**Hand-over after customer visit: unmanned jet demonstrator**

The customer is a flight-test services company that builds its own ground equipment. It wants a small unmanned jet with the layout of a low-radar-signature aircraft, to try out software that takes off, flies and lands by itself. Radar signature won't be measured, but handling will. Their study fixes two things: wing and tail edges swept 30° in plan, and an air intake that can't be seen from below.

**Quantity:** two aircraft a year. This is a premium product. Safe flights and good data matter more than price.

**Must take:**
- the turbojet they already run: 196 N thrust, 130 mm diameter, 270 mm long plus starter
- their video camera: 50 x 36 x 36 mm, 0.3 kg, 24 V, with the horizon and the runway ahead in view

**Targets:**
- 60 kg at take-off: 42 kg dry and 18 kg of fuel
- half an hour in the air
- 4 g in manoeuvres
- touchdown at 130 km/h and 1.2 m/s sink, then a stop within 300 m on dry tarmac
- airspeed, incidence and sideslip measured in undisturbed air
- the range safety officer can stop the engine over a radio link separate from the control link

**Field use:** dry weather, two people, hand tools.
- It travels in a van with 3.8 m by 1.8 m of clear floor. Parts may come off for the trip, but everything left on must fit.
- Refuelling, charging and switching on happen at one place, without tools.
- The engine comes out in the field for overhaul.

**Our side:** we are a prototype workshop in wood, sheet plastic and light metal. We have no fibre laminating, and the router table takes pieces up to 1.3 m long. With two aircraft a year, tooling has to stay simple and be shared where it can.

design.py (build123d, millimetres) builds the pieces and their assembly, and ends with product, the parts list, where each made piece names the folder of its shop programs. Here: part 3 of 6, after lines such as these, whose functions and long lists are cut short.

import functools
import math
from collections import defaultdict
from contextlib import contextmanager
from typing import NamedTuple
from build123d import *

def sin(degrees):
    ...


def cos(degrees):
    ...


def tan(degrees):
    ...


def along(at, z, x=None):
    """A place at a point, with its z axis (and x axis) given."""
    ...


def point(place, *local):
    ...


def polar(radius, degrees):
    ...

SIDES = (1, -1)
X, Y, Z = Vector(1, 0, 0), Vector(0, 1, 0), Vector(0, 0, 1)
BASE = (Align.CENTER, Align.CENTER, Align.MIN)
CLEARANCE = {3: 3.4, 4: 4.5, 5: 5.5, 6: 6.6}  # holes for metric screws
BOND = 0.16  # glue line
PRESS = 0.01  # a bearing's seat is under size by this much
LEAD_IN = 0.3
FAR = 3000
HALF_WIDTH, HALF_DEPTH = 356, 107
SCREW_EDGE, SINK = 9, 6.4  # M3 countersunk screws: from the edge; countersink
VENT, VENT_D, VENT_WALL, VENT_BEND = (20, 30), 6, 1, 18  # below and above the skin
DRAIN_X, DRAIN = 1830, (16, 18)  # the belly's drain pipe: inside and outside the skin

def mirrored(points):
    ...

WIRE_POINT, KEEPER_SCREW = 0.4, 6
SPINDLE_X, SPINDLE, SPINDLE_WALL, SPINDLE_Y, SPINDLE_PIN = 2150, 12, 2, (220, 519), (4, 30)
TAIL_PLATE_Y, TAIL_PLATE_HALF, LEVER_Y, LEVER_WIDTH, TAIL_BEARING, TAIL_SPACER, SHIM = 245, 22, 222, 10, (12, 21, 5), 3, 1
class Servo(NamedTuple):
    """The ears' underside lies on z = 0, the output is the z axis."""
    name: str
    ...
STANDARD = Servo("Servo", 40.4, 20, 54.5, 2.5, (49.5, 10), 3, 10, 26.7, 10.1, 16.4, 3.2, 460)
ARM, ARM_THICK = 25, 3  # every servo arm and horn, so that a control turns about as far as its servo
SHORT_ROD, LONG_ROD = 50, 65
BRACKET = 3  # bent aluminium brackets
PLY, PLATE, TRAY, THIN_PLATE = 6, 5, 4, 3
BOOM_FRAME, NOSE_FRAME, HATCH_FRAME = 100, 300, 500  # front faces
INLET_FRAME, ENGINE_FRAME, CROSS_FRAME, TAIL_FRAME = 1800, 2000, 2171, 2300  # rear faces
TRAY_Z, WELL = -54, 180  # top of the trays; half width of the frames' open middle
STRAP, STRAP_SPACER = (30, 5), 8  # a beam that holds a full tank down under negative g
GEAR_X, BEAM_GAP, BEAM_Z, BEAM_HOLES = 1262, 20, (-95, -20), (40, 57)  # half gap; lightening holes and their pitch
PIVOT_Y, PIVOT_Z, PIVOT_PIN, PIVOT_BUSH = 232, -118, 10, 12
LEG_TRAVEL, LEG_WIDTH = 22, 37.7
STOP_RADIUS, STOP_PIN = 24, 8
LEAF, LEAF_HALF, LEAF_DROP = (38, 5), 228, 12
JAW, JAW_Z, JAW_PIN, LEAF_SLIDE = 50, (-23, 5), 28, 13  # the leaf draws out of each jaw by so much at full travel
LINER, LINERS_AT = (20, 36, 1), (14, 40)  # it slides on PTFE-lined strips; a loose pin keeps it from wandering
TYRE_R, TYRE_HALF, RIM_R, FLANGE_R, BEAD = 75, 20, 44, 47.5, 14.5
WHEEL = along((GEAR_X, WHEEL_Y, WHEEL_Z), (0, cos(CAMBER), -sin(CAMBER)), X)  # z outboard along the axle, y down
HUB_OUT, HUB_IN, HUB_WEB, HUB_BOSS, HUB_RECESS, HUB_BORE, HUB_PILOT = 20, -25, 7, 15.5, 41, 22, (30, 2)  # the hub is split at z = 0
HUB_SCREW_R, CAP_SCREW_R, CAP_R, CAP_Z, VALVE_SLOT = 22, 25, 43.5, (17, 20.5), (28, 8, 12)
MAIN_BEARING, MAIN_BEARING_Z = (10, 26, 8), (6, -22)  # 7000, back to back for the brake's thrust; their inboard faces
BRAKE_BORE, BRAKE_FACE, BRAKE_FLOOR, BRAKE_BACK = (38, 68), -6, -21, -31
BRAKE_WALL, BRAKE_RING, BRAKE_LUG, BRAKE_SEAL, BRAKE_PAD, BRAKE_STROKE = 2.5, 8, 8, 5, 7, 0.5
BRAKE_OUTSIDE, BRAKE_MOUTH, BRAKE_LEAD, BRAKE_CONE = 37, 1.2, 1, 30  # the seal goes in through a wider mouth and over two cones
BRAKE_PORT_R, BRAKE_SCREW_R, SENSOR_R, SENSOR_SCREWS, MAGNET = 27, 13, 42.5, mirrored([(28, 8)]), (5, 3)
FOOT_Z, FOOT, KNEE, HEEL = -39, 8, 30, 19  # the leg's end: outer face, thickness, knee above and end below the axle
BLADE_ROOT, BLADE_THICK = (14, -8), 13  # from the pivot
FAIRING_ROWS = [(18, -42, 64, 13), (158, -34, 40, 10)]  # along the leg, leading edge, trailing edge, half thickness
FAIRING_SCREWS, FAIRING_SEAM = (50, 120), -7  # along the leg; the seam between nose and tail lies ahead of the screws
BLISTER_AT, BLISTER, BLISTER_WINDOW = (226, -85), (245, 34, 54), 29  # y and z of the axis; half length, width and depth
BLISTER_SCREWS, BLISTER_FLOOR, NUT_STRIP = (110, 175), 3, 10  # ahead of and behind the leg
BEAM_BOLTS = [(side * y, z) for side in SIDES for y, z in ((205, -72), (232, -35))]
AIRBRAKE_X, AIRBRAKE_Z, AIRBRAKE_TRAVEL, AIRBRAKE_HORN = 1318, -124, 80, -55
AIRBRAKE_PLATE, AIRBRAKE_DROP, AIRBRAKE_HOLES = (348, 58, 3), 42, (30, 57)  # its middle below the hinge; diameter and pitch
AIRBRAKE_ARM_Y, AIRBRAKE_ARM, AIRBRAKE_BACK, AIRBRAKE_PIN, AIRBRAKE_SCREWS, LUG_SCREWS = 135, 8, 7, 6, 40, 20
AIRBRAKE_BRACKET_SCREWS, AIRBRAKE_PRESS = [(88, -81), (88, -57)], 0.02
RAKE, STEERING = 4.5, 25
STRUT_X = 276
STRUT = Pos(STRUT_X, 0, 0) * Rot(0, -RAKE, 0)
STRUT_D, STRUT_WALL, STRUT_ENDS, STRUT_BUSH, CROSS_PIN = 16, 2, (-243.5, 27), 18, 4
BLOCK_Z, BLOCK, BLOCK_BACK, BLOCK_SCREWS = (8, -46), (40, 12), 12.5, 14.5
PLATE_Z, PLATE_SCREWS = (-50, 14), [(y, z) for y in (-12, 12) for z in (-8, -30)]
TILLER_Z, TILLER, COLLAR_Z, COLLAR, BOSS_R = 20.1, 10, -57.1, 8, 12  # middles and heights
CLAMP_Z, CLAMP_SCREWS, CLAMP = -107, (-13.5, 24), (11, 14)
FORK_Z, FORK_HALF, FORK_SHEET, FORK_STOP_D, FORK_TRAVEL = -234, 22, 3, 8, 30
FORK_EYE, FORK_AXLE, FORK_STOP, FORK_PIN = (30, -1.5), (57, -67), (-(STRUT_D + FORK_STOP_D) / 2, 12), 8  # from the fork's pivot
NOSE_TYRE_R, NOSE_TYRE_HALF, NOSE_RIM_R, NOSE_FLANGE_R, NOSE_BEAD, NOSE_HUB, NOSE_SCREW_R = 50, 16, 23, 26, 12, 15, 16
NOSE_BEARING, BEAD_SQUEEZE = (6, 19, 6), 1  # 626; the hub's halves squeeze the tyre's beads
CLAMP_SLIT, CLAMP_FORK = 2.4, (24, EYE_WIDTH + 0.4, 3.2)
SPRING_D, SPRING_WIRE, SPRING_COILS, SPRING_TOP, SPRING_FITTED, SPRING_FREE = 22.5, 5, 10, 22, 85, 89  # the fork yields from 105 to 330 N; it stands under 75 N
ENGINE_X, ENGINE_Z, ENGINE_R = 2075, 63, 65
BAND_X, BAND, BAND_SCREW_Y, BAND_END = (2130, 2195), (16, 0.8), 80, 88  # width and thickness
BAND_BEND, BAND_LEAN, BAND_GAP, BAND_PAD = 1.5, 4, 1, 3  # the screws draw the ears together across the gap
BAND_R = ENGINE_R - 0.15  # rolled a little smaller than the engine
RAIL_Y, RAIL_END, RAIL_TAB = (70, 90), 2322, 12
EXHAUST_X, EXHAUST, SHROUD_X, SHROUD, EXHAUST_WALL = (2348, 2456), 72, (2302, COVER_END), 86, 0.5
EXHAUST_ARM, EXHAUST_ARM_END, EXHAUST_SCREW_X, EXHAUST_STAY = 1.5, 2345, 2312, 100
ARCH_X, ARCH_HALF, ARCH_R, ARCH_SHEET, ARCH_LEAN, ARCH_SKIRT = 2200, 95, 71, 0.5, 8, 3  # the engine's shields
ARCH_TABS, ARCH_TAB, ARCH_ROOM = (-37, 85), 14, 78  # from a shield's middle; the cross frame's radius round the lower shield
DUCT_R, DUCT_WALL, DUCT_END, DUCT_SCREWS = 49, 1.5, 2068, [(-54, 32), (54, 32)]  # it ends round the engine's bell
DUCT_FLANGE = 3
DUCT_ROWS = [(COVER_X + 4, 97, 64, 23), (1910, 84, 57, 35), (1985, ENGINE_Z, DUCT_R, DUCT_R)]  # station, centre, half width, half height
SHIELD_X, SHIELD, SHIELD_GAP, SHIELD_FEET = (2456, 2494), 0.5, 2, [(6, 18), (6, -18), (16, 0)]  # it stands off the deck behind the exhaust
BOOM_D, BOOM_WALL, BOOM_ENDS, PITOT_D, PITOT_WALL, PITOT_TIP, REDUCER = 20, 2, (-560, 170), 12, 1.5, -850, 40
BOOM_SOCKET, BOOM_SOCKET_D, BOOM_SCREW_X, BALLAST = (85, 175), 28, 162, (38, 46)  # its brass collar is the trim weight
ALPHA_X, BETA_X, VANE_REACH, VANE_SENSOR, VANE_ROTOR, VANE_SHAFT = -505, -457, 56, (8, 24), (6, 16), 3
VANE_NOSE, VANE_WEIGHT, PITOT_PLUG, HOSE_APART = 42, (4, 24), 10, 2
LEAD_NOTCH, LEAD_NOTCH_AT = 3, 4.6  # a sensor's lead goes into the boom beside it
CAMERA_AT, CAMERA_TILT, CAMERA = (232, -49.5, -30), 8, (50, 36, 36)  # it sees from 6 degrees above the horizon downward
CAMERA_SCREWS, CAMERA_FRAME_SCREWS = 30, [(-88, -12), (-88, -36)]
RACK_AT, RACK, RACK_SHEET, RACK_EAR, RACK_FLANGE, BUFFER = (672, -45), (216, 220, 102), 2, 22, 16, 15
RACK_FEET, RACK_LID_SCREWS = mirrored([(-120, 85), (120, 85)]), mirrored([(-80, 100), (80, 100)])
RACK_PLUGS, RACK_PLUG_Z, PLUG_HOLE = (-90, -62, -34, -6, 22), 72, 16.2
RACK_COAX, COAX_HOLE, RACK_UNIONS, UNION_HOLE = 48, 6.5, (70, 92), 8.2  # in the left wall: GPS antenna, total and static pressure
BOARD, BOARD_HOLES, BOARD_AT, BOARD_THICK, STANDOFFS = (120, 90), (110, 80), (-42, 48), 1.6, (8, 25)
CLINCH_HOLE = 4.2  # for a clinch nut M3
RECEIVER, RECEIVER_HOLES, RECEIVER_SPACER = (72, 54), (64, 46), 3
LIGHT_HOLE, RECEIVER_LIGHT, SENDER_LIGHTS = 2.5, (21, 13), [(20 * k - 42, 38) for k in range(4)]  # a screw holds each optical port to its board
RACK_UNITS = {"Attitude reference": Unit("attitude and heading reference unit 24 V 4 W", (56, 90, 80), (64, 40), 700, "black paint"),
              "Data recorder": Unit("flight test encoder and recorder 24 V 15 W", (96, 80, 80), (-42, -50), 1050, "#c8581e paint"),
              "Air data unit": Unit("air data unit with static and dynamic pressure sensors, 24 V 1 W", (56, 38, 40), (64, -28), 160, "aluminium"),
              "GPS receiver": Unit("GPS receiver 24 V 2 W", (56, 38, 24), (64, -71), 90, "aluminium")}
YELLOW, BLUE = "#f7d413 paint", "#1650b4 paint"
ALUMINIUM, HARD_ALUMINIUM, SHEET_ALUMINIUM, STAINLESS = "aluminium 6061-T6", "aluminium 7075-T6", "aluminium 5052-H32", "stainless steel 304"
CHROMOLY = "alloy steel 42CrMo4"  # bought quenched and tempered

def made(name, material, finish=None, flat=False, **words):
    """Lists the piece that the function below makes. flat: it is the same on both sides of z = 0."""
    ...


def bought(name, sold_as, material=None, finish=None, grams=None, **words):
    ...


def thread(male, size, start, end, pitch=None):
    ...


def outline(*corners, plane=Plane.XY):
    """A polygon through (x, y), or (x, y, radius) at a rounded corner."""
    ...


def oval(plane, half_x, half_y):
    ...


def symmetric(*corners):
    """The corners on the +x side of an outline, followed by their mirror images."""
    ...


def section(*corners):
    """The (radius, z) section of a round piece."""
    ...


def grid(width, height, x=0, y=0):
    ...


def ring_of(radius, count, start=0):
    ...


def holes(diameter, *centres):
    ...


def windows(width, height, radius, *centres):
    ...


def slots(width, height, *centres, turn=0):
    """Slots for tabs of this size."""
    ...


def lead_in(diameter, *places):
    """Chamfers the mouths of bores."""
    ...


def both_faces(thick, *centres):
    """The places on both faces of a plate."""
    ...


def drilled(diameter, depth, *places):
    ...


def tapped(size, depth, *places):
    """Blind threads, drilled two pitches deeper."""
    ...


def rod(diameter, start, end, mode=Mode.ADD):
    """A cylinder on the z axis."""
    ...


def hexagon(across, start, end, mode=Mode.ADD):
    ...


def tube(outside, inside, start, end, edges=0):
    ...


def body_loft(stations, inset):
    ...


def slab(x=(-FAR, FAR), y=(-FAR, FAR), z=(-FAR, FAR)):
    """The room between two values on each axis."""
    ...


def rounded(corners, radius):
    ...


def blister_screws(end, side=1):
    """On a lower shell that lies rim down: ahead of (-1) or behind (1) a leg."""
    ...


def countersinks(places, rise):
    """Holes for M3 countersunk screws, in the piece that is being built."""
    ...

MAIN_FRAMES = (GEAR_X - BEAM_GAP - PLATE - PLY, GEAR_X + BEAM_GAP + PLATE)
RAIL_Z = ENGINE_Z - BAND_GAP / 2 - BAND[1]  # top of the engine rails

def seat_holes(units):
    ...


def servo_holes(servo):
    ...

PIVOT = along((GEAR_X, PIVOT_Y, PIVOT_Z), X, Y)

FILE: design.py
AXLE = PIVOT.inverse() * WHEEL
LEAF_SLOT = LEAF[1] + 2 * LINER[2] + 0.2


def foot_point(outboard, down):
    return point(AXLE, 0, down, outboard)


BLADE_WAY = (foot_point(FOOT_Z - FOOT / 2, -KNEE) - Vector(BLADE_ROOT)).normalized()
BLADE = along(Vector(BLADE_ROOT), BLADE_WAY, Z)  # z down the leg, x aft


def crossing(start, way, first, second):
    """Where a line meets the one through two points."""
    other = second - first
    at = start + way * ((first - start).cross(other).Z / way.cross(other).Z)
    return at.X, at.Y


@made("Gear beam", HARD_ALUMINIUM, "aluminium", flat=True)
def make_gear_beam():
    (low, high), (diameter, pitch), lug = BEAM_Z, BEAM_HOLES, 16
    with BuildPart() as beam:
        with BuildSketch():
            add(outline(*symmetric((PIVOT_Y - 2 * lug, low, 10), (PIVOT_Y - lug + 3, PIVOT_Z - lug, 12), (PIVOT_Y + lug, PIVOT_Z - lug, 15), (PIVOT_Y + lug, high, 5))))
            holes(diameter, *[(k * pitch, (low + high) / 2) for k in (-3, -1, 0, 1, 3)])
            holes(5, *BEAM_BOLTS)  # M5
            holes(4, *AIRBRAKE_BRACKET_SCREWS)  # M4
            for side in SIDES:
                holes(PIVOT_PIN + 0.03, (side * PIVOT_Y, PIVOT_Z))
                holes(STOP_PIN + 0.03, (side * PIVOT_Y, PIVOT_Z + STOP_RADIUS))
        extrude(amount=PLATE / 2, both=True)
        lead_in(PIVOT_PIN, *both_faces(PLATE, (-PIVOT_Y, PIVOT_Z), (PIVOT_Y, PIVOT_Z)))
    return beam.part


def stop_slot():
    """The stop pin runs in it from end to end."""
    play = 0.2
    short = math.degrees(play / STOP_RADIUS)
    with BuildSketch() as slot:
        SlotArc(CenterArc((0, 0), STOP_RADIUS, 90 - short, 2 * short - LEG_TRAVEL, mode=Mode.PRIVATE), STOP_PIN + 2 * play)
    return slot.sketch


def leaf_slot():
    with BuildSketch() as slot:
        with Locations((LEAF_HALF - PIVOT_Y + 1 - JAW / 2, -LEAF_DROP)):
            SlotCenterToCenter(JAW, LEAF_SLOT)
    return slot.sketch


@made("Main leg", HARD_ALUMINIUM, BLUE, flat=True)
def make_main_leg():
    inner, outer = [(foot_point(z, 0), foot_point(z, HEEL)) for z in (FOOT_Z - FOOT, FOOT_Z)]
    lower, upper = [Vector(BLADE_ROOT) + Z.cross(BLADE_WAY) * side * BLADE_THICK / 2 for side in (-1, 1)]
    (bottom, top), lug = JAW_Z, STOP_RADIUS + 9
    with BuildPart() as leg:
        with BuildSketch():
            add(outline((-JAW, bottom, 2), (*crossing(lower, BLADE_WAY, Vector(0, bottom), Vector(1, bottom)), 10), (*crossing(lower, BLADE_WAY, *inner), 10),
                        (inner[1].X, inner[1].Y, 3), (outer[1].X, outer[1].Y, 3), (*crossing(upper, BLADE_WAY, *outer), 16), (upper.X, upper.Y, 10),
                        (upper.X, lug, 9), (-10, lug, 9), (-13, top, 8), (-JAW, top, 2)))
            holes(PIVOT_BUSH, (0, 0))
            add([stop_slot(), leaf_slot()], mode=Mode.SUBTRACT)
        extrude(amount=LEG_WIDTH / 2, both=True)
        lead_in(PIVOT_BUSH, *both_faces(LEG_WIDTH, (0, 0)))
        drilled(CROSS_PIN, top - bottom, along((-JAW_PIN, bottom, 0), -Y))
        drilled(3, BLADE_THICK, *[BLADE * along((0, BLADE_THICK / 2, down), Y) for down in FAIRING_SCREWS])  # M3
        drilled(MAIN_BEARING[0] + 0.03, FOOT, AXLE * Pos(0, 0, FOOT_Z))
        drilled(CLEARANCE[4], FOOT, *[AXLE * Pos(side * BRAKE_SCREW_R, 0, FOOT_Z) for side in SIDES])
    return leg.part


@made("Leaf spring", "spring steel", "blackened steel", flat=True)
def make_leaf_spring():
    with BuildPart() as leaf:
        with BuildSketch():
            RectangleRounded(LEAF[0], 2 * LEAF_HALF, 3)
            with Locations(*[(0, side * (PIVOT_Y - JAW_PIN + LEAF_SLIDE / 2)) for side in SIDES]):
                SlotCenterToCenter(LEAF_SLIDE + 2, CLEARANCE[5], 90, mode=Mode.SUBTRACT)
        extrude(amount=LEAF[1] / 2, both=True)
    return leaf.part


def fairing_screws():
    """The places of the screws in both faces of a leg's fairing."""
    (top, *_, thick), (foot, *_, thin) = FAIRING_ROWS
    return [along((0, side * (thick + (thin - thick) * (down - top) / (foot - top) - 0.4), down), Y * side) for down in FAIRING_SCREWS for side in SIDES]


def leg_fairing(end):
    """The nose (-1) or tail (1) of a leg's fairing. The nose has a channel for the brake line and the sensor's lead."""
    seam = FAIRING_SEAM
    with BuildPart() as fairing:
        for down, leading, trailing, half in FAIRING_ROWS:
            with BuildSketch(Plane.XY.offset(down)):
                with BuildLine():
                    if end < 0:
                        Spline((seam, half), (leading * 0.55, half * 0.92), (leading, 0), tangents=((-1, 0), (0, -1)))
                        Spline((leading, 0), (leading * 0.55, -half * 0.92), (seam, -half), tangents=((0, -1), (1, 0)))
                    else:
                        for side in SIDES:
                            ThreePointArc((seam, side * half), (LEG_WIDTH / 2, side * (half - 1.7)), (trailing, side * 1.2))
                        Line((trailing, -1.2), (trailing, 1.2))
                    Line((seam, -half), (seam, half))
                make_face()
        loft()
        Box(LEG_WIDTH + 2 * BOND, BLADE_THICK + 2 * BOND, FAR, mode=Mode.SUBTRACT)
        if end < 0:
            with BuildSketch():
                SlotOverall(LEG_WIDTH + 20, 9)
            extrude(amount=FAR, mode=Mode.SUBTRACT)
        else:
            countersinks(fairing_screws(), 0)
            for place in fairing_screws():
                drilled(SINK + 0.6, 2, place * Pos(0, 0, 2.3))
                drilled(CLEARANCE[3], BLADE_THICK / 2, place)
    return fairing.part


@made("Leg fairing nose", "resin", BLUE)
def make_leg_fairing_nose():
    return leg_fairing(-1)


@made("Leg fairing tail", "resin", BLUE)
def make_leg_fairing_tail():
    return leg_fairing(1)


def blister(hand):
    """Half the fairing over a leg's root: the rear half on the right, about the leg's station."""
    (y, z), (length, width, depth) = BLISTER_AT, BLISTER
    screws = [Pos(-GEAR_X, 0, 0) * Rot(180, 0, 0) * place for place in blister_screws(1, -1)]

    def form(inset):
        parts = [(part, (1 - part ** 2) ** 0.75) for part in (-0.25, 0, 0.25, 0.5, 0.7, 0.85, 0.97)]
        return Solid.make_loft([oval(Plane((part * (length - 10 * inset), y, z), Z, X), (depth - inset) * full, (width - inset) * full).wire() for part, full in parts])

    with BuildPart() as fairing:
        add(form(0))
        add(form(2) - [place * Solid.make_cylinder(5.5, 2 * depth, Plane.XY.offset(-depth)) for place in screws], mode=Mode.SUBTRACT)  # leaves a boss for each screw
        drilled(6.5, depth, *[place * Pos(0, 0, BLISTER_FLOOR + depth) for place in screws])
        drilled(CLEARANCE[3], 2 * BLISTER_FLOOR, *[place * Pos(0, 0, BLISTER_FLOOR) for place in screws])
        add(slab(x=(0.1, FAR)), mode=Mode.INTERSECT)
        add(Pos(-GEAR_X, 0, 0) * Rot(180, 0, 0) * body_loft([GEAR_X - 10, GEAR_X + length + 10], -BOND), mode=Mode.SUBTRACT)
        add(slab(x=(-1, BLISTER_WINDOW), z=(-FAR, -100)), mode=Mode.SUBTRACT)
        add(slab(x=(-1, BLISTER_WINDOW), y=(0, y)), mode=Mode.SUBTRACT)
        add(slab(x=(-1, BLISTER_WINDOW + 16), y=(y + 8, FAR), z=(-FAR, -112)), mode=Mode.SUBTRACT)  # brake line and sensor lead come out here
        if hand < 0:
            mirror(about=Plane.XZ, mode=Mode.REPLACE)
    return fairing.part


@made("Belly fairing A", "resin", BLUE)
def make_belly_fairing_a():
    return blister(1)


@made("Belly fairing B", "resin", BLUE)
def make_belly_fairing_b():
    return blister(-1)


HUB_SCREWS, CAP_SCREWS = ring_of(HUB_SCREW_R, 3), ring_of(CAP_SCREW_R, 3, 60)
MAGNETS = ring_of(SENSOR_R, 2, 90)
RING_Z = BRAKE_FACE - BRAKE_STROKE - BRAKE_RING  # the friction ring's back, with the brake off


@made("Outer hub", ALUMINIUM, "aluminium")
def make_outer_hub():
    seat, width = MAIN_BEARING[1] - PRESS, MAIN_BEARING[2]
    floor, inside, ledge, (pilot, deep) = MAIN_BEARING_Z[0], HUB_RECESS, CAP_Z[0] - 0.2, HUB_PILOT
    with BuildPart() as hub:
        revolve(section((pilot / 2, 0.5), (pilot / 2 + 0.5, 0), (RIM_R - 0.5, 0), (RIM_R, 0.5), (RIM_R, BEAD), (FLANGE_R, BEAD), (FLANGE_R, HUB_OUT - 1), (FLANGE_R - 1, HUB_OUT),
                        (CAP_R + 0.3, HUB_OUT), (CAP_R + 0.3, ledge), (inside, ledge), (inside, HUB_WEB), (HUB_BOSS, HUB_WEB), (HUB_BOSS, floor + width),
                        (seat / 2 + 0.4, floor + width), (seat / 2, floor + width - 0.4), (seat / 2, floor), (HUB_BORE / 2, floor), (HUB_BORE / 2, deep + 0.5),
                        (pilot / 2, deep + 0.5)), Axis.Z)
        drilled(CLEARANCE[4], HUB_WEB, *[(x, y, HUB_WEB) for x, y in HUB_SCREWS])
        drilled(3, HUB_WEB, *[(x, y, HUB_WEB) for x, y in CAP_SCREWS])  # M3
        with BuildSketch():
            with Locations((RIM_R + 5, 0)):
                SlotOverall(2 * (RIM_R + 5 - VALVE_SLOT[0]), VALVE_SLOT[1])
        extrude(amount=VALVE_SLOT[2], mode=Mode.SUBTRACT)
    return hub.part


@made("Inner hub", ALUMINIUM, "aluminium")
def make_inner_hub():
    seat, width = MAIN_BEARING[1] - PRESS, MAIN_BEARING[2]
    end, inside, (pilot, high) = MAIN_BEARING_Z[1], BRAKE_OUTSIDE + 1, HUB_PILOT
    with BuildPart() as hub:
        revolve(section((HUB_BORE / 2, high), (pilot / 2 - 0.5, high), (pilot / 2 - 0.02, high - 0.5), (pilot / 2 - 0.02, 0), (RIM_R - 0.5, 0), (RIM_R, -0.5), (RIM_R, -BEAD),
                        (FLANGE_R, -BEAD), (FLANGE_R, HUB_IN + 0.5), (FLANGE_R - 0.5, HUB_IN), (inside, HUB_IN), (inside, BRAKE_FACE), (HUB_BOSS, BRAKE_FACE), (HUB_BOSS, end),
                        (seat / 2 + 0.4, end), (seat / 2, end + 0.4), (seat / 2, end + width), (HUB_BORE / 2, end + width)), Axis.Z)
        drilled(4, -BRAKE_FACE, *[(x, y, 0) for x, y in HUB_SCREWS])  # M4
        drilled(MAGNET[0] + 0.1, MAGNET[1], *[along((x, y, HUB_IN), -Z) for x, y in MAGNETS])
    return hub.part


@made("Hub cap", ALUMINIUM, "aluminium")
def make_hub_cap():
    low, high = CAP_Z
    with BuildPart() as cap:
        revolve(section((8.5, low), (CAP_R, low), (CAP_R, high - 1.5), (CAP_SCREW_R + 5, high), (8.5, high)), Axis.Z)
        countersinks([Pos(x, y, high) for x, y in CAP_SCREWS], 0)
    return cap.part


@made("Main bearing spacer", ALUMINIUM, "aluminium")
def make_main_bearing_spacer():
    return tube(13.5, MAIN_BEARING[0] + 0.2, MAIN_BEARING_Z[1] + MAIN_BEARING[2], MAIN_BEARING_Z[0], LEAD_IN)


@made("Brake housing", ALUMINIUM, "aluminium")
def make_brake_housing():
    """A ring-shaped air cylinder. Its middle pad bears on the inner bearing."""
    inner, outer, bore, pad, mouth = BRAKE_BORE[0] / 2, BRAKE_BORE[1] / 2, MAIN_BEARING[0] / 2 + 0.05, MAIN_BEARING_Z[1], BRAKE_FACE - 1.5
    with BuildPart() as housing:
        revolve(section((bore, FOOT_Z), (19.5, FOOT_Z), (20, FOOT_Z + 0.5), (20, BRAKE_BACK), (BRAKE_OUTSIDE - 0.5, BRAKE_BACK), (BRAKE_OUTSIDE, BRAKE_BACK + 0.5),
                        (BRAKE_OUTSIDE, mouth), (outer + BRAKE_MOUTH, mouth), (outer + BRAKE_MOUTH, RING_Z), (outer + BRAKE_LEAD, RING_Z),
                        (outer, RING_Z - BRAKE_LEAD / tan(BRAKE_CONE)), (outer, BRAKE_FLOOR), (inner, BRAKE_FLOOR), (inner, mouth - BRAKE_LEAD / tan(BRAKE_CONE)),
                        (inner - BRAKE_LEAD, mouth), (inner - BRAKE_WALL, mouth), (inner - BRAKE_WALL, pad - 1), (BRAKE_PAD, pad - 1), (BRAKE_PAD, pad), (bore, pad)), Axis.Z)
        with Locations(*[(0, side * outer, RING_Z) for side in SIDES]):
            Box(BRAKE_LUG + 0.4, 4 * BRAKE_WALL, BRAKE_RING, align=BASE, mode=Mode.SUBTRACT)
        tapped(4, 8, *[along((side * BRAKE_SCREW_R, 0, FOOT_Z), -Z) for side in SIDES])
        tapped(3, 6.5, *[along((x, y, BRAKE_BACK), -Z) for x, y in SENSOR_SCREWS])
        drilled(5, BRAKE_FLOOR - BRAKE_BACK, (-BRAKE_PORT_R, 0, BRAKE_FLOOR))  # M5
    return housing.part


@made("Brake ring", "phenolic laminate", "#5a3a22 plastic", flat=True)
def make_brake_ring():
    with BuildPart() as ring:
        with BuildSketch():
            Circle(BRAKE_BORE[1] / 2 - 0.25)
            Rectangle(BRAKE_LUG, 2 * BRAKE_OUTSIDE - 0.6)
            holes(BRAKE_BORE[0] + 0.5, (0, 0))
        extrude(amount=BRAKE_RING / 2, both=True)
    return ring.part


@made("Sensor bracket", ALUMINIUM, "aluminium", flat=True)
def make_sensor_bracket():
    with BuildPart() as bracket:
        with BuildSketch():
            add(outline((22, -14, 4), (34, -14, 4), (SENSOR_R + 8, -7, 5), (SENSOR_R + 8, 7, 5), (34, 14, 4), (22, 14, 4)))
            holes(CLEARANCE[3], *SENSOR_SCREWS)
            holes(8, (SENSOR_R, 0))  # M8 x 1
        extrude(amount=THIN_PLATE / 2, both=True)
    return bracket.part


# ======== Airbrake. Arms and lugs are drawn in (x, z) about the hinge ========

AIRBRAKE_BOLTS = [-AIRBRAKE_DROP + side * AIRBRAKE_SCREWS / 2 for side in SIDES]
LUG_TOP = -HALF_DEPTH - AIRBRAKE_Z
AIRBRAKE_SERVO = along((AIRBRAKE_X, AIRBRAKE_ARM_Y + AIRBRAKE_ARM / 2 - STANDARD.arm_top, AIRBRAKE_Z + LONG_ROD), Y, Z)


@made("Airbrake plate", ALUMINIUM, "aluminium", flat=True)
def make_airbrake_plate():
    width, height, thick = AIRBRAKE_PLATE
    with BuildPart() as plate:
        with BuildSketch():
            RectangleRounded(width, height, 4)
            holes(AIRBRAKE_HOLES[0], *[(k * AIRBRAKE_HOLES[1], 0) for k in range(-2, 3)])
            holes(CLEARANCE[4], *grid(2 * AIRBRAKE_ARM_Y, AIRBRAKE_SCREWS))
        extrude(amount=thick / 2, both=True)
    return plate.part

@made("Airbrake arm", ALUMINIUM, "aluminium", flat=True)
def make_airbrake_arm():
    back, end, (x, z) = AIRBRAKE_BACK, AIRBRAKE_BOLTS[1] - 7, polar(ARM, AIRBRAKE_HORN)
    with BuildPart() as arm:
        with BuildSketch():
            add(outline((-back, back, 6.5), (-back, end, 1), (back - 1, end, 4), (back, z - 12, 8), (x + 6.5, z - 1, 5), (back - 2, back, 6.5)))
            holes(AIRBRAKE_PIN + 0.1, (0, 0))
            holes(3, (x, z))  # M3
        extrude(amount=AIRBRAKE_ARM / 2, both=True)
        lead_in(AIRBRAKE_PIN + 0.1, *both_faces(AIRBRAKE_ARM, (0, 0)))
        tapped(4, 8.5, *[along((-back, z, 0), -X) for z in AIRBRAKE_BOLTS])
    return arm.part


@made("Airbrake lug", ALUMINIUM, "aluminium", flat=True)
def make_airbrake_lug():
    with BuildPart() as lug:
        with BuildSketch():
            add(outline(*symmetric((6, -8, 5), (LUG_SCREWS / 2 + 6, 4, 5), (LUG_SCREWS / 2 + 6, LUG_TOP, 1))))
            holes(AIRBRAKE_PIN - AIRBRAKE_PRESS, (0, 0))
        extrude(amount=AIRBRAKE_ARM / 2, both=True)
        lead_in(AIRBRAKE_PIN - AIRBRAKE_PRESS, *both_faces(AIRBRAKE_ARM, (0, 0)))
        tapped(4, 9, *[along((side * LUG_SCREWS / 2, LUG_TOP, 0), Y) for side in SIDES])
    return lug.part


def bracket(place, legs, width, cuts, opening=90):
    """A bent angle at a place: its first leg lies on z = 0 along x. cuts: (diameter, places in the aircraft), or (servo, its place)."""
    end, inward = Vector(polar(legs[1], opening)), Vector(polar(BRACKET, opening - 90))
    with BuildPart() as angle:
        extrude(outline((0, 0, 2 * BRACKET), (legs[0], 0), (legs[0], BRACKET), (BRACKET / tan(opening / 2), BRACKET, BRACKET), tuple(end + inward)[:2], tuple(end)[:2],
                        plane=Plane.XZ), width / 2, both=True)
        for what, places in cuts:
            for at in places:
                with BuildSketch(Plane(place.inverse() * at)):
                    if isinstance(what, Servo):
                        middle = what.nose - what.length / 2
                        with Locations((middle, 0)):
                            RectangleRounded(what.length + 0.5, what.width + 0.5, 0.5)
                        with Locations(*servo_holes(what)):
                            Circle(what.screw / 2)
                    else:
                        Circle(what / 2)
                extrude(amount=BRACKET + 1, both=True, mode=Mode.SUBTRACT)
    return angle.part


def on_frame(x, points, way=1):
    """Places on a frame's face at a station."""
    return [along((x, y, z), X * way, Y) for y, z in points]


AIRBRAKE_BRACKET = along((MAIN_FRAMES[1] + PLY, AIRBRAKE_SERVO.position.Y, sum(z for _, z in AIRBRAKE_BRACKET_SCREWS) / 2), X, -Y)


@made("Airbrake servo bracket", SHEET_ALUMINIUM, "aluminium")
def make_airbrake_servo_bracket():
    return bracket(AIRBRAKE_BRACKET, (42, 43), 62, [(CLEARANCE[4], on_frame(MAIN_FRAMES[1] + PLY, AIRBRAKE_BRACKET_SCREWS)), (STANDARD, [AIRBRAKE_SERVO])])


# ======== Nose gear ========

STEERING_SERVO = STRUT * along((LONG_ROD, 0, TILLER_Z + TILLER / 2 - STANDARD.arm_top), Z, -X)
STEERING_BRACKET = along((NOSE_FRAME + PLY, 0, STEERING_SERVO.position.Z - (STEERING_SERVO.position.X - NOSE_FRAME - PLY) * tan(RAKE)), X, -Z)
BLOCK_BOLTS = [along((-BLOCK_BACK, side * BLOCK_SCREWS, z), -X) for z in BLOCK_Z for side in SIDES]
UPPER_EYE, LOWER_EYE = Vector(CLAMP_SCREWS[1], 0, CLAMP_Z), Vector(FORK_EYE[0], 0, FORK_Z + FORK_EYE[1])
DAMPER = along(UPPER_EYE, UPPER_EYE - LOWER_EYE, Y.cross(UPPER_EYE - LOWER_EYE))
DAMPER_LENGTH = (UPPER_EYE - LOWER_EYE).length
DAMPER_STROKE = DAMPER_LENGTH - (UPPER_EYE - point(Pos(0, 0, FORK_Z) * Rot(0, -FORK_TRAVEL, 0), FORK_EYE[0], 0, FORK_EYE[1])).length
NOSE_SCREWS = ring_of(NOSE_SCREW_R, 4, 45)


@made("Steering servo bracket", SHEET_ALUMINIUM, "aluminium")
def make_steering_servo_bracket():
    return bracket(STEERING_BRACKET, (49, 78), 38, [(CLEARANCE[5], on_frame(NOSE_FRAME + PLY, PLATE_SCREWS)), (STANDARD, [STEERING_SERVO])], 90 + RAKE)


@made("Strut plate", ALUMINIUM, "aluminium")
def make_strut_plate():
    """A wedge between the upright frame, at x = 0, and the raked blocks."""
    face = lambda z: (STRUT_X - NOSE_FRAME + BLOCK_BACK / cos(RAKE) - z * tan(RAKE), z)
    with BuildPart() as plate:
        extrude(outline(*[(0, z) for z in PLATE_Z], *[face(z) for z in reversed(PLATE_Z)], plane=Plane.XZ), BLOCK[0] / 2, both=True)
        drilled(5, 20, *on_frame(0, PLATE_SCREWS))  # M5
        drilled(4, 60, *[Pos(-NOSE_FRAME, 0, 0) * STRUT * bolt for bolt in BLOCK_BOLTS])  # M4
    return plate.part


@made("Strut block", ALUMINIUM, "aluminium", flat=True)
def make_strut_block():
    with BuildPart() as block:
        with BuildSketch():
            RectangleRounded(2 * BLOCK_BACK, BLOCK[0], 1.5)
            holes(STRUT_BUSH, (0, 0))
        extrude(amount=BLOCK[1] / 2, both=True)
        lead_in(STRUT_BUSH, *both_faces(BLOCK[1], (0, 0)))
        drilled(CLEARANCE[4], 2 * BLOCK_BACK, *[along((BLOCK_BACK, side * BLOCK_SCREWS, 0), X) for side in SIDES])
    return block.part


@made("Nose strut", CHROMOLY, "nickel")
def make_nose_strut():
    with BuildPart() as strut:
        add(tube(STRUT_D - 0.05, STRUT_D - 2 * STRUT_WALL, *STRUT_ENDS))
        drilled(CROSS_PIN, STRUT_D, along((STRUT_D / 2, 0, TILLER_Z), X), *[along((0, STRUT_D / 2, z), Y) for z in (COLLAR_Z, CLAMP_Z)])  # the lower ones where it bends least
        drilled(FORK_PIN + 0.1, STRUT_D, along((0, STRUT_D / 2, FORK_Z), Y))
    return strut.part


@made("Strut foot", "brass C360", "brass")
def make_strut_foot():
    """Fills the tube's end, and is the bearing of the fork's pin."""
    end, radius = STRUT_ENDS[0], STRUT_D / 2 - STRUT_WALL - 0.05
    with BuildPart() as foot:
        revolve(section((0, end - 3), (STRUT_D / 2 - 1, end - 3), (STRUT_D / 2, end - 2), (STRUT_D / 2, end), (radius, end), (radius, end + 21.5),
                        (radius - 0.5, end + 22), (0, end + 22)), Axis.Z)
        drilled(FORK_PIN + 0.1, STRUT_D, along((0, STRUT_D / 2, FORK_Z), Y))
    return foot.part


@made("Thrust collar", ALUMINIUM, "aluminium")
def make_thrust_collar():
    with BuildPart() as collar:
        add(tube(2 * BOSS_R, STRUT_D, -COLLAR / 2, COLLAR / 2, LEAD_IN))
        drilled(CROSS_PIN, 2 * BOSS_R, along((BOSS_R, 0, 0), X))
    return collar.part


@made("Tiller", ALUMINIUM, "aluminium", flat=True)
def make_tiller():
    with BuildPart() as tiller:
        with BuildSketch():
            add(outline(*symmetric((BOSS_R, -BOSS_R, 10), (BOSS_R, 7, 10), (4.5, ARM + 5, 4))))
            holes(STRUT_D, (0, 0))
            holes(3, (0, ARM))  # M3
        extrude(amount=TILLER / 2, both=True)
        lead_in(STRUT_D, *both_faces(TILLER, (0, 0)))
        drilled(CROSS_PIN, 2 * BOSS_R, along((BOSS_R, 0, 0), X))
    return tiller.part


@made("Spring clamp", ALUMINIUM, "aluminium", flat=True)
def make_spring_clamp():
    """A slit and pinned collar on the strut, forked behind for the damper's eye."""
    (front, eye), (half, high) = CLAMP_SCREWS, CLAMP
    with BuildPart() as clamp:
        with BuildSketch():
            add(rounded(mirrored([(front - 6, half), (eye + 7, half)]), 2))
            holes(STRUT_D, (0, 0))
            slots(-2 * front, CLAMP_SLIT, (front, 0))
            windows(*CLAMP_FORK, (eye, 0))
        extrude(amount=high / 2, both=True)
        drilled(5.1, 2 * half, *[along((x, half, 0), Y) for x in CLAMP_SCREWS])
        drilled(CROSS_PIN, 2 * half, along((0, half, 0), Y))
    return clamp.part


@made("Fork cheek", HARD_ALUMINIUM, "aluminium", flat=True)
def make_fork_cheek():
    """Drawn in (x, z) about the fork's pivot."""
    (x, z), front = FORK_AXLE, FORK_STOP[0] - 7
    with BuildPart() as cheek:
        with BuildSketch():
            add(outline((front, FORK_STOP[1] + 7, 6), (front, -2, 8), (-5, -11, 8), (x + 1, z - 14, 7), (x + 11, z + 1, 7), (FORK_EYE[0] + 8, 10, 9)))
            holes(FORK_PIN + 0.1, (0, 0), FORK_EYE)
            holes(NOSE_BEARING[0] + 0.1, FORK_AXLE)
            holes(CLEARANCE[4], FORK_STOP)
        extrude(amount=FORK_SHEET / 2, both=True)
    return cheek.part


@made("Fork stop", CHROMOLY, "nickel")
def make_fork_stop():
    """Ties the cheeks together, and meets the strut when the wheel hangs free"""
    with BuildPart() as stop:
        rod(FORK_STOP_D, -FORK_HALF, FORK_HALF)
        tapped(4, 8.5, *both_faces(2 * FORK_HALF, (0, 0)))
    return stop.part


@made("Fork spacer", ALUMINIUM, "aluminium")
def make_fork_spacer():
    return tube(12, FORK_PIN + 0.1, STRUT_D / 2 + 0.1, FORK_HALF, LEAD_IN)


@made("Nose spring", "spring steel", "blackened steel")
def make_nose_spring():
    return tube(SPRING_D + SPRING_WIRE, SPRING_D - SPRING_WIRE, 0, SPRING_FITTED)


@made("Nose hub", ALUMINIUM, "aluminium")
def make_nose_hub():
    """One of two equal halves."""
    seat, width = NOSE_BEARING[1] - PRESS, NOSE_BEARING[2]
    with BuildPart() as hub:
        revolve(section((7.5, 0), (NOSE_RIM_R - 0.5, 0), (NOSE_RIM_R, 0.5), (NOSE_RIM_R, NOSE_BEAD), (NOSE_FLANGE_R, NOSE_BEAD), (NOSE_FLANGE_R, NOSE_HUB - 1),
                        (NOSE_FLANGE_R - 1, NOSE_HUB), (seat / 2 + 0.4, NOSE_HUB), (seat / 2, NOSE_HUB - 0.4), (seat / 2, NOSE_HUB - width), (7.5, NOSE_HUB - width)), Axis.Z)
        drilled(CLEARANCE[3], NOSE_HUB, *[(x, y, NOSE_HUB) for x, y in NOSE_SCREWS])
    return hub.part


@made("Nose bearing spacer", ALUMINIUM, "aluminium")
def make_nose_bearing_spacer():
    return tube(10, NOSE_BEARING[0] + 0.2, NOSE_BEARING[2] - NOSE_HUB, NOSE_HUB - NOSE_BEARING[2], LEAD_IN)


@made("Nose axle spacer", ALUMINIUM, "aluminium")
def make_nose_axle_spacer():
    return tube(10, NOSE_BEARING[0] + 0.2, NOSE_HUB, FORK_HALF, LEAD_IN)


# ======== Engine installation ========

def ear_foot(radius, thick, lean, ear):
    """Where the ears of a rolled arch begin. ear: the height of their undersides."""
    return (radius + thick + BAND_BEND - (ear + thick + BAND_BEND) * sin(lean)) / cos(lean)


def eared_arch(radius, thick, lean, ear):
    """The section of a rolled arch with an ear bent out at each end."""
    centre = Vector(ear_foot(radius, thick, lean, ear), ear + thick + BAND_BEND)
    with BuildSketch(Plane.XZ) as shape:
        with BuildLine():
            for arch, corner, z in ((radius, BAND_BEND + thick, ear), (radius + thick, BAND_BEND, ear + thick)):
                foot = [centre - Vector(polar(corner, turn)) for turn in (lean, 45, 90)]
                for side in SIDES:
                    ThreePointArc(*[(side * at.X, at.Y) for at in foot])
                    Line(polar(arch, 90 - side * (90 - lean)), (side * foot[0].X, foot[0].Y))
                    Line((side * centre.X, z), (side * BAND_END, z))
                CenterArc((0, 0), arch, lean, 180 - 2 * lean)
            for side in SIDES:
                Line((side * BAND_END, ear), (side * BAND_END, ear + thick))
        make_face()
    return shape.sketch


BAND_FOOT = ear_foot(BAND_R, BAND[1], BAND_LEAN, BAND_GAP / 2)
ARCH_EAR = RAIL_Z - ENGINE_Z


@made("Engine band", STAINLESS, flexible=True)
def make_engine_band():
    """Half a band, about the engine's axis."""
    (width, thick), ear = BAND, BAND_GAP / 2
    with BuildPart() as band:
        extrude(eared_arch(BAND_R, thick, BAND_LEAN, ear), width / 2, both=True)
        drilled(CLEARANCE[4], thick, *[(side * BAND_SCREW_Y, 0, ear + thick) for side in SIDES])
    return band.part


@made("Engine shield", SHEET_ALUMINIUM, "aluminium")
def make_engine_shield():
    """A bright arch on four tabs. One stands on the rails, and one hangs under them; cooling air flows on both sides of it."""
    hem = [Vector(polar(ARCH_R + out, ARCH_LEAN)) + Vector(polar(ARCH_SKIRT, ARCH_LEAN - 90)) for out in (-10, 30)]
    edges = [-ARCH_HALF, *[tab + side * ARCH_TAB / 2 for tab in ARCH_TABS for side in (-1, 1)], ARCH_HALF]
    with BuildPart() as shield:
        extrude(eared_arch(ARCH_R, ARCH_SHEET, ARCH_LEAN, ARCH_EAR), ARCH_HALF, both=True)
        for start, end in zip(edges[::2], edges[1::2]):
            extrude(outline(*symmetric((hem[1].X, -10), (hem[1].X, hem[1].Y), (hem[0].X, hem[0].Y)), plane=Plane.XZ.offset(-start)), end - start, dir=Y, mode=Mode.SUBTRACT)
        drilled(CLEARANCE[4], ARCH_SHEET, *[(side * BAND_SCREW_Y, tab, ARCH_EAR + ARCH_SHEET) for side in SIDES for tab in ARCH_TABS])
    return shield.part


@made("Band pad", STAINLESS, flat=True)
def make_band_pad():
    """Carries a screw's pull to the root of a thin ear."""
    with BuildPart() as pad:
        with BuildSketch():
            add(rounded(mirrored([(BAND_FOOT + 0.5, BAND[0] / 2), (BAND_END, BAND[0] / 2)]), 1.5))
            holes(CLEARANCE[4], (BAND_SCREW_Y, 0))
        extrude(amount=BAND_PAD / 2, both=True)
    return pad.part


@made("Exhaust duct", STAINLESS)
def make_exhaust_duct():
    return tube(EXHAUST, EXHAUST - 2 * EXHAUST_WALL, *EXHAUST_X)


@made("Exhaust shroud", STAINLESS)
def make_exhaust_shroud():
    """It begins round the nozzle and ends behind the duct, so that the jet sucks air through it."""
    return tube(SHROUD, SHROUD - 2 * EXHAUST_WALL, *SHROUD_X)


@made("Exhaust stay", STAINLESS, flat=True)
def make_exhaust_stay():
    """Three hold the duct in the shroud. Drawn in (station, radius)."""
    with BuildPart() as stay:
        add(slab((EXHAUST_X[1] - EXHAUST_STAY, EXHAUST_X[1]), (EXHAUST / 2 + 0.05, SHROUD / 2 - EXHAUST_WALL - 0.05), (-EXHAUST_ARM / 2, EXHAUST_ARM / 2)))
    return stay.part


@made("Exhaust arm", STAINLESS, flat=True)
def make_exhaust_arm():
    shroud, start = SHROUD / 2 + 0.05, EXHAUST_SCREW_X - 8
    with BuildPart() as arm:
        with BuildSketch():
            add(outline((start, shroud), (EXHAUST_ARM_END, shroud), (EXHAUST_ARM_END, shroud + 8, 4), (RAIL_END, RAIL_Y[1], 10), (start, RAIL_Y[1], 3)))
            holes(CLEARANCE[4], (EXHAUST_SCREW_X, BAND_SCREW_Y))
        extrude(amount=EXHAUST_ARM / 2, both=True)
    return arm.part


@made("Heat shield", STAINLESS, flat=True)
def make_heat_shield():
    with BuildPart() as shield:
        extrude(rounded(mirrored([(0, 32), (SHIELD_X[1] - SHIELD_X[0], 7)]), 3), SHIELD / 2, both=True)
    return shield.part


@made("Intake duct", "resin", "black plastic")
def make_intake_duct():
    with BuildPart() as duct:
        with BuildSketch(Plane.YZ.offset(ENGINE_FRAME - PLY - DUCT_FLANGE)):
            with Locations((0, ENGINE_Z)):
                Circle(DUCT_R + 9)
            with Locations((0, DUCT_SCREWS[0][1])):
                SlotCenterToCenter(2 * DUCT_SCREWS[1][0], 18)
            holes(CLEARANCE[4], *DUCT_SCREWS)
        extrude(amount=DUCT_FLANGE)
        for inset, mode in ((0, Mode.ADD), (DUCT_WALL, Mode.SUBTRACT)):
            sections = [oval(Plane((x, 0, z), Y, X), half - inset, high - inset) for x, z, half, high in DUCT_ROWS]
            loft(sections, mode=mode)
            extrude(sections[-1], DUCT_END - DUCT_ROWS[-1][0], dir=X, mode=mode)
    return duct.part


@made("Vent pipe", SHEET_ALUMINIUM, YELLOW)
def make_vent_pipe():
    with BuildPart() as pipe:
        with BuildLine(Plane.XZ) as path:
            FilletPolyline((0, -VENT[0]), (0, VENT[1]), (-VENT[1], VENT[1]), radius=VENT_BEND)
        with BuildSketch(Plane.XY.offset(-VENT[0])):
            Circle(VENT_D / 2)
            Circle(VENT_D / 2 - VENT_WALL, mode=Mode.SUBTRACT)
        sweep(path=path.line)
    return pipe.part


@made("Drain pipe", SHEET_ALUMINIUM, BLUE)
def make_drain_pipe():
    return tube(VENT_D, VENT_D - 2 * VENT_WALL, -DRAIN[0], DRAIN[1])


# ======== Air data boom. Its pieces lie along z, at the values of their stations ========

BOOM = along((0, 0, 0), X, Z)
ALPHA, BETA = along((ALPHA_X, 0, 0), Y, X), along((BETA_X, 0, 0), -Z, X)


@made("Boom tube", ALUMINIUM, "aluminium")
def make_boom_tube():
    with BuildPart() as boom:
        add(tube(BOOM_D, BOOM_D - 2 * BOOM_WALL, *BOOM_ENDS))
        drilled(VANE_SENSOR[0] + 0.1, BOOM_D, *[BOOM.inverse() * place * Pos(0, 0, BOOM_D / 2) for place in (ALPHA, BETA)])
        drilled(LEAD_NOTCH, BOOM_D / 2, *[BOOM.inverse() * place * Pos(LEAD_NOTCH_AT, 0, BOOM_D / 2) for place in (ALPHA, BETA)])
        drilled(4.1, BOOM_D, along((BOOM_D / 2, 0, BOOM_SCREW_X), X))
    return boom.part


@made("Boom socket", "brass C360", "brass")
def make_boom_socket():
    (start, end), seat, outside, bore = BOOM_SOCKET, BOOM_FRAME + PLY, BOOM_SOCKET_D / 2, BOOM_D / 2 + 0.05
    collar, long = BALLAST[0] / 2, BALLAST[1]
    with BuildPart() as socket:
        revolve(section((bore + 1, start), (outside - 0.5, start), (outside, start + 0.5), (outside, seat), (collar, seat), (collar, seat + long), (outside, seat + long),
                        (outside, end), (bore, end), (bore, start + 1)), Axis.Z)
        drilled(4, BOOM_SOCKET_D, along((outside, 0, BOOM_SCREW_X), X))  # M4 in the lower wall
        drilled(4.1, outside, along((outside, 0, BOOM_SCREW_X), X))
    return socket.part


@made("Boom reducer", STAINLESS)
def make_boom_reducer():
    end, spigot, bore = BOOM_ENDS[0], BOOM_D / 2 - BOOM_WALL - 0.05, PITOT_D / 2 + 0.05
    with BuildPart() as reducer:
        revolve(section((bore, end - REDUCER), (bore + 1, end - REDUCER), (BOOM_D / 2, end - 5), (BOOM_D / 2, end), (spigot, end), (spigot, end + 14.5),
                        (spigot - 0.5, end + 15), (bore, end + 15)), Axis.Z)
    return reducer.part


@made("Pitot tube", STAINLESS)
def make_pitot_tube():
    with BuildPart() as pitot:
        add(tube(PITOT_D, PITOT_D - 2 * PITOT_WALL, PITOT_TIP + 12, BOOM_ENDS[0]))
        drilled(1.5, PITOT_D, along((0, PITOT_D / 2, PITOT_TIP + 8 * PITOT_D), Y))  # static ports
    return pitot.part


@made("Pitot tip", STAINLESS)
def make_pitot_tip():
    spigot = PITOT_D / 2 - PITOT_WALL - 0.05
    with BuildPart() as nose:
        revolve(section((1.5, PITOT_TIP), (2.5, PITOT_TIP), (PITOT_D / 2, PITOT_TIP + 8), (PITOT_D / 2, PITOT_TIP + 12), (spigot, PITOT_TIP + 12),
                        (spigot, PITOT_TIP + 22), (1.5, PITOT_TIP + 22)), Axis.Z)
    return nose.part


@made("Pitot plug", "resin", "black plastic")
def make_pitot_plug():
    """Shuts the room behind the static ports; both hoses are sealed into it"""
    with BuildPart() as plug:
        rod(PITOT_D - 2 * PITOT_WALL - 0.1, BOOM_ENDS[0] - PITOT_PLUG, BOOM_ENDS[0])
        drilled(3.1, PITOT_PLUG, *[(side * HOSE_APART, 0, BOOM_ENDS[0]) for side in SIDES])
    return plug.part


@made("Air vane", "resin", "light grey paint")
def make_air_vane():
    """A swept blade behind the shaft, balanced by a steel pin in the nose."""
    with BuildPart() as vane:
        revolve(outline((-VANE_NOSE, 0), (-VANE_NOSE, 3), (-32, 3.5), (30, 3.5, 10), (44, 1), (44, 0)), Axis.X)
        extrude(outline((8, 0), (40, 0), (50, 44, 2), (30, 44, 2), plane=Plane.XZ), 0.8, both=True)
        drilled(VANE_SHAFT + 0.1, 6, along((0, 0, -4), -Z))
        drilled(VANE_WEIGHT[0] + 0.1, VANE_WEIGHT[1], along((-VANE_NOSE, 0, 0), -X))
    return vane.part


# ======== Camera, rack and boards ========

CAMERA_PLACE = Pos(*CAMERA_AT) * Rot(0, -CAMERA_TILT, 0)
CAMERA_BRACKET = along((NOSE_FRAME, CAMERA_AT[1] - CAMERA[1] / 2, sum(z for _, z in CAMERA_FRAME_SCREWS) / 2), -X, -Y)
CAMERA_BOLTS = [CAMERA_PLACE * along((side * CAMERA_SCREWS / 2, -CAMERA[1] / 2 - BRACKET, 0), -Y) for side in SIDES]
RACK_PLACE = Pos(*RACK_AT, TRAY_Z + BUFFER)
RACK_SOCKETS = [along((x, RACK[1] / 2, RACK_PLUG_Z), Y, X) for x in RACK_PLUGS]
RACK_ANTENNA, *RACK_HOSES = [along((x, -RACK[1] / 2, RACK_PLUG_Z), -Y, X) for x in (RACK_COAX, *RACK_UNIONS)]


@made("Camera bracket", SHEET_ALUMINIUM, "aluminium")
def make_camera_bracket():
    return bracket(CAMERA_BRACKET, (30, 91), 40, [(CLEARANCE[4], on_frame(NOSE_FRAME, CAMERA_FRAME_SCREWS) + CAMERA_BOLTS)])


@made("Rack tray", SHEET_ALUMINIUM, "aluminium")
def make_rack_tray():
    (length, width, high), t = RACK, RACK_SHEET
    half, lip = width / 2, width / 2 - RACK_FLANGE
    with BuildPart() as tray:
        extrude(outline(*symmetric((half, 0, 2 * t), (half, high, 2 * t), (lip, high), (lip, high - t), (half - t, high - t, t), (half - t, t, t)), plane=Plane.YZ), length / 2, both=True)
        with BuildSketch():
            RectangleRounded(length + 2 * RACK_EAR, 2 * lip, 6)
        extrude(amount=t)
        drilled(CLEARANCE[4], t, *[(x, y, t) for x, y in RACK_FEET + seat_holes(RACK_UNITS)])
        drilled(CLEARANCE[3], t, *[(x, y, t) for x, y in grid(*BOARD_HOLES, *BOARD_AT)])
        drilled(CLINCH_HOLE, t, *[(x, y, high) for x, y in RACK_LID_SCREWS])
        drilled(PLUG_HOLE, t, *RACK_SOCKETS)
        drilled(COAX_HOLE, t, RACK_ANTENNA)
        drilled(UNION_HOLE, t, *RACK_HOSES)
    return tray.part


RACK_VENTS, RACK_VENT, RACK_LID_HALF = [(y, 28) for y in (-70, -35, 0, 35, 70)], 12, RACK[0] / 2 + RACK_SHEET + 2.5


@made("Rack lid", SHEET_ALUMINIUM, "aluminium")
def make_rack_lid():
    """Drawn upside down. Cooling air passes through the holes in its ends."""
    (_, width, high), half, t = RACK, RACK_LID_HALF, RACK_SHEET
    with BuildPart() as lid:
        extrude(outline(*symmetric((half, 0, 2 * t), (half, high - 6), (half - t, high - 6), (half - t, t, t)), plane=Plane.XZ), width / 2, both=True)
        drilled(CLEARANCE[3], t, *[(x, y, t) for x, y in RACK_LID_SCREWS])
        drilled(RACK_VENT, 2 * half, *[along((half, y, z), X) for y, z in RACK_VENTS])
    return lid.part


def board(size, pitch, *ports):
    with BuildPart() as card:
        with BuildSketch():
            RectangleRounded(*size, 2)
            holes(3.2, *grid(*pitch))
            if ports:
                holes(LIGHT_HOLE, *ports)
        extrude(amount=BOARD_THICK)
    return card.part


@made("Flight control board", "FR4", "#1c6b38 plastic")
def make_flight_control_board():
    return board(BOARD, BOARD_HOLES, *SENDER_LIGHTS)


@made("Power board", "FR4", "#1c6b38 plastic")
def make_power_board():
    return board(BOARD, BOARD_HOLES)


@made("Receiver board", "FR4", "#1c6b38 plastic")
def make_receiver_board():
    return board(RECEIVER, RECEIVER_HOLES, RECEIVER_LIGHT)


# ======== Bought parts ========

SCREW_KINDS = {"ISO4762": "Cap screw", "ISO7380": "Button screw", "ISO10642": "Countersunk screw", "TAPPING": "Tapping screw"}
HEADS = {"ISO4762": {3: (5.5, 3), 4: (7, 4), 5: (8.5, 5), 6: (10, 6)}, "ISO7380": {3: (5.7, 1.65), 4: (7.6, 2.2)}, "ISO10642": {3: (6.72, 1.86)},
         "TAPPING": {2.9: (5.5, 2.4), 3.5: (6.6, 2.9)}}
KEYS = {2.9: 2, 3: 2, 3.5: 2.5, 4: 2.5, 5: 4, 6: 5}
NUT_KINDS = {"ISO4032": "Nut", "ISO4035": "Thin nut", "ISO10511": "Lock nut"}
NUTS = {("ISO4032", "M3"): (3, 5.5, 2.4), ("ISO10511", "M3"): (3, 5.5, 4), ("ISO10511", "M4"): (4, 7, 5), ("ISO10511", "M5"): (5, 8, 6.2), ("ISO10511", "M6"): (6, 10, 7), ("ISO10511", "M8"): (8, 13, 9.2),
        ("ISO4035", "M8x1"): (8, 13, 4), ("ISO4035", "M12"): (12, 18, 6)}
WASHERS = {4: (4.3, 9, 0.8), 5: (5.3, 10, 1), 6: (6.4, 12, 1.6), 8: (8.4, 16, 1.6)}
SHOULDER_SCREWS = {6: (5, 9.5, 10, 4.5, 3), 8: (6, 11, 13, 5.5, 4), 10: (8, 13, 16, 7, 5)}  # thread, its length, head, its height, key


def stocked(name, sold_as, maker, *sizes, **words):
    """Lists a size of a standard part, and gives its name."""
    bought(name, sold_as, **words)(functools.partial(maker, *sizes))
    return name


def make_screw(standard, size, length):
    head, high = HEADS[standard][size]
    top = 0 if standard == "ISO10642" else high
    crown = {"ISO4762": [(size / 2, 0), (head / 2, 0), (head / 2, high)], "ISO10642": [(size / 2, -high), (head / 2, 0)]}.get(
        standard, [(size / 2, 0), (head / 2, 0), (head / 2, high / 3), (head / 3.2, high)])
    with BuildPart() as screw_:
        revolve(section((0, -length), (size / 2, -length), *crown, (0, top)), Axis.Z)
        hexagon(KEYS[size], top - 0.6 * high, top, Mode.SUBTRACT)
    return screw_.part


def screw(size, length, standard="ISO4762"):
    code = f"{'M' * (standard != 'TAPPING')}{size}x{length}"
    return stocked(f"{SCREW_KINDS[standard]} {code}", f"{standard} {code}", make_screw, standard, size, length)


def make_nut(size, across, high):
    with BuildPart() as nut_:
        hexagon(across, 0, high)
        rod(size, 0, high, Mode.SUBTRACT)
    return nut_.part


def nut(code, standard="ISO10511"):
    return stocked(f"{NUT_KINDS[standard]} {code}", f"{standard} {code}", make_nut, *NUTS[standard, code])


def washer(size):
    bore, outside, thick = WASHERS[size]
    return stocked(f"Washer M{size}", f"ISO7089 M{size}", tube, outside, bore, 0, thick)


def make_pin(diameter, start, end):
    with BuildPart() as pin:
        rod(diameter, start, end)
        chamfer(pin.edges().filter_by(GeomType.CIRCLE), min(diameter, end - start) / 10)
    return pin.part


def dowel(diameter, length):
    return stocked(f"Dowel {diameter}x{length}", f"ISO2338 {diameter}x{length}", make_pin, diameter, 0, length)


def make_spring_pin(length):
    with BuildPart() as pin:
        add(make_pin(CROSS_PIN, 0, length))
        rod(0.6 * CROSS_PIN, 0, length, Mode.SUBTRACT)
        add(slab((0, CROSS_PIN), (-0.2, 0.2)), mode=Mode.SUBTRACT)
    return pin.part


def spring_pin(length):
    """Drawn as it sits; free, it is 0.4 thicker."""
    return stocked(f"Spring pin {CROSS_PIN}x{length}", f"slotted spring pin {CROSS_PIN} x {length}, ISO 8752", make_spring_pin, length,
                   material="spring steel", finish="blackened steel", grams=round(0.06 * length, 1))


def pushrod(length):
    return stocked(f"Pushrod M3x{length}", f"ROD M3x{length}", make_pin, 3, -length, 0)


def make_shoulder_screw(diameter, length):
    size, threaded, head, high, key = SHOULDER_SCREWS[diameter]
    with BuildPart() as bolt:
        rod(head, 0, high)
        rod(diameter, -length, 0)
        rod(size, -length - threaded, -length)
        hexagon(key, 0.4 * high, high, Mode.SUBTRACT)
    return bolt.part


def shoulder_screw(diameter, length):
    size, threaded, head, high, _ = SHOULDER_SCREWS[diameter]
    grams = round(0.00617 * (diameter ** 2 * length + size ** 2 * threaded + head ** 2 * high))
    return stocked(f"Shoulder screw {diameter}x{length}", f"fitted bolt ISO 7379, shoulder {diameter} x {length}, thread M{size}, 12.9", make_shoulder_screw, diameter, length,
                   material="alloy steel 12.9", finish="blackened steel", grams=grams, threads=[thread(True, size, (0, 0, -length), (0, 0, -length - threaded))])


def make_bush(bore, outside, length, flange):
    with BuildPart() as bush_:
        revolve(section((bore / 2, 1), (flange / 2, 1), (flange / 2, 0), (outside / 2, 0), (outside / 2, 1 - length), (bore / 2, 1 - length)), Axis.Z)
    return bush_.part


def bush(bore, outside, length, flange):
    return stocked(f"Flanged bush {bore}", f"flanged plain bush {bore} x {outside} x {length}, flange {flange}, plastic", make_bush, bore, outside, length, flange,
                   material="filled pa6 with solid lubricant", finish="dark grey plastic", grams=round(bore * length / 150, 1))


def bearing(code, sizes, parting, sold_as=None, grams=(None, None)):
    """The names of a ball bearing's outer and inner ring."""
    bore, outside, width = sizes
    return [stocked(f"Bearing {code} {ring} ring", sold_as or f"BEARING {code}", tube, *diameters, 0, width, LEAD_IN,
                    **({"material": "bearing steel", "finish": "steel", "grams": mass} if sold_as else {}))
            for ring, diameters, mass in zip(("outer", "inner"), ((outside, parting + 0.1), (parting, bore)), grams)]


SPINDLE_BEARING = "flanged ball bearing F6801-2RS, 12 x 21 x 5"


@bought("Spindle bearing outer ring", SPINDLE_BEARING, "bearing steel", "steel", 5)
def make_spindle_bearing_outer_ring():
    return make_bush(15.2, TAIL_BEARING[1], TAIL_BEARING[2], 23)


@bought("Spindle bearing inner ring", SPINDLE_BEARING, "bearing steel", "steel", 2)
def make_spindle_bearing_inner_ring():
    return tube(15.1, TAIL_BEARING[0], 1 - TAIL_BEARING[2], 1)


def make_standoff(length):
    with BuildPart() as post:
        hexagon(5.5, 0, length)
        rod(3, -6, 0)
        rod(3, length - 6, length, Mode.SUBTRACT)
    return post.part


def standoff(length):
    return stocked(f"Standoff M3x{length}", f"brass pillar M3 x {length}, hexagon 5.5, with stud and tapped hole", make_standoff, length, material="brass", finish="brass",
                   grams=round(0.22 * length, 1), threads=[thread(True, 3, (0, 0, 0), (0, 0, -6)), thread(False, 3, (0, 0, length), (0, 0, length - 6))])


@bought("Board spacer", "round spacer M3 x 3, bore 3.2, outside 6, nylon", "pa6", "natural white nylon", 0.07)
def make_board_spacer():
    return tube(6, 3.2, 0, RECEIVER_SPACER)


@bought("Anchor nut", "adhesive-bonded nutplate M3", "stainless steel", "steel", 1, threads=[thread(False, 3, (0, 0, 0), (0, 0, -4))])
def make_anchor_nut():
    with BuildPart() as anchor:
        revolve(section((1.5, 0), (5, 0), (5, -0.8), (2.5, -0.8), (2.5, -4), (1.5, -4)), Axis.Z)
    return anchor.part


@bought("Anchor nut M4", "adhesive-bonded nutplate M4, self-locking", "stainless steel", "steel", 0.9, threads=[thread(False, 4, (0, 0, 0), (0, 0, 4))])
def make_anchor_nut_m4():
    with BuildPart() as anchor:
        revolve(section((2, 0), (5.5, 0), (5.5, 0.8), (3, 0.8), (3, 4), (2, 4)), Axis.Z)
    return anchor.part


@bought(f"Set screw M4x{KEEPER_SCREW}", f"ISO4026 M4x{KEEPER_SCREW}")
def make_set_screw():
    with BuildPart() as grub:
        add(make_pin(4, -KEEPER_SCREW, 0))
        hexagon(2, -2.5, 0, Mode.SUBTRACT)
    return grub.part


@bought("Shim pack", "shim rings 12 x 18, DIN 988, packed to leave the spindle 0.1 of end play", "steel", "steel", 1.1)
def make_shim_pack():
    return tube(18, SPINDLE + 0.1, 0, SHIM)


@bought("Leaf liner", "steel-backed PTFE bearing strip 20 x 36 x 1", "steel", "dark grey plastic", 5.3)
def make_leaf_liner():
    with BuildPart() as liner:
        Box(*LINER, align=BASE)
    return liner.part


@bought("Strap spacer", "round spacer 10 x 8, bore 4.3, aluminium", "aluminium", "aluminium", 1.4)
def make_strap_spacer():
    return tube(10, 4.3, 0, STRAP_SPACER)


@bought("Shield spacer", "steatite washer 8 x 3.2 x 2", "ceramic", "white plastic", 0.2)
def make_shield_spacer():
    return tube(8, 3.2, 0, SHIELD_GAP)


@bought("Clinch nut", "CLINCH M3")
def make_clinch_nut():
    with BuildPart() as clinch:
        revolve(section((1.5, -0.9), (CLINCH_HOLE / 2, -0.9), (CLINCH_HOLE / 2, 0), (3.15, 0), (3.15, 1.5), (1.5, 1.5)), Axis.Z)
    return clinch.part


LOCK_WASHER = 0.9


@bought("Lock washer", "spring lock washer M4, DIN 127 B, 4.1 x 7.6 x 0.9", "spring steel", "zinc steel", 0.2)
def make_lock_washer():
    with BuildPart() as ring:
        add(tube(7.6, 4.6, 0, LOCK_WASHER))
        add(slab((0, 4), (-0.15, 0.15)), mode=Mode.SUBTRACT)
    return ring.part


@bought("Tee nut", "tee nut M6 x 7, for bonding, steel", "mild steel", "zinc steel", 3.5, threads=[thread(False, 6, (0, 0, -5.7), (0, 0, 1.3))])
def make_tee_nut():
    with BuildPart() as tee:
        revolve(section((3, 1.3), (9.5, 1.3), (9.5, 0), (3.9, 0), (3.9, -5.7), (3, -5.7)), Axis.Z)
    return tee.part


@bought("Wheel magnet", f"MAGNET {MAGNET[0]}x{MAGNET[1]}")
def make_wheel_magnet():
    return make_pin(MAGNET[0], 0, MAGNET[1])


@bought("Rubber mount", "rubber buffer 15 x 15, M4 stud and tapped hole", "rubber", "black rubber", 7.6,
        threads=[thread(True, 4, (0, 0, 0), (0, 0, -10)), thread(False, 4, (0, 0, BUFFER), (0, 0, BUFFER - 4))])
def make_rubber_mount():
    with BuildPart() as mount:
        rod(BUFFER, 0, BUFFER)
        rod(4, -10, 0)
        rod(4, BUFFER - 4, BUFFER, Mode.SUBTRACT)
    return mount.part
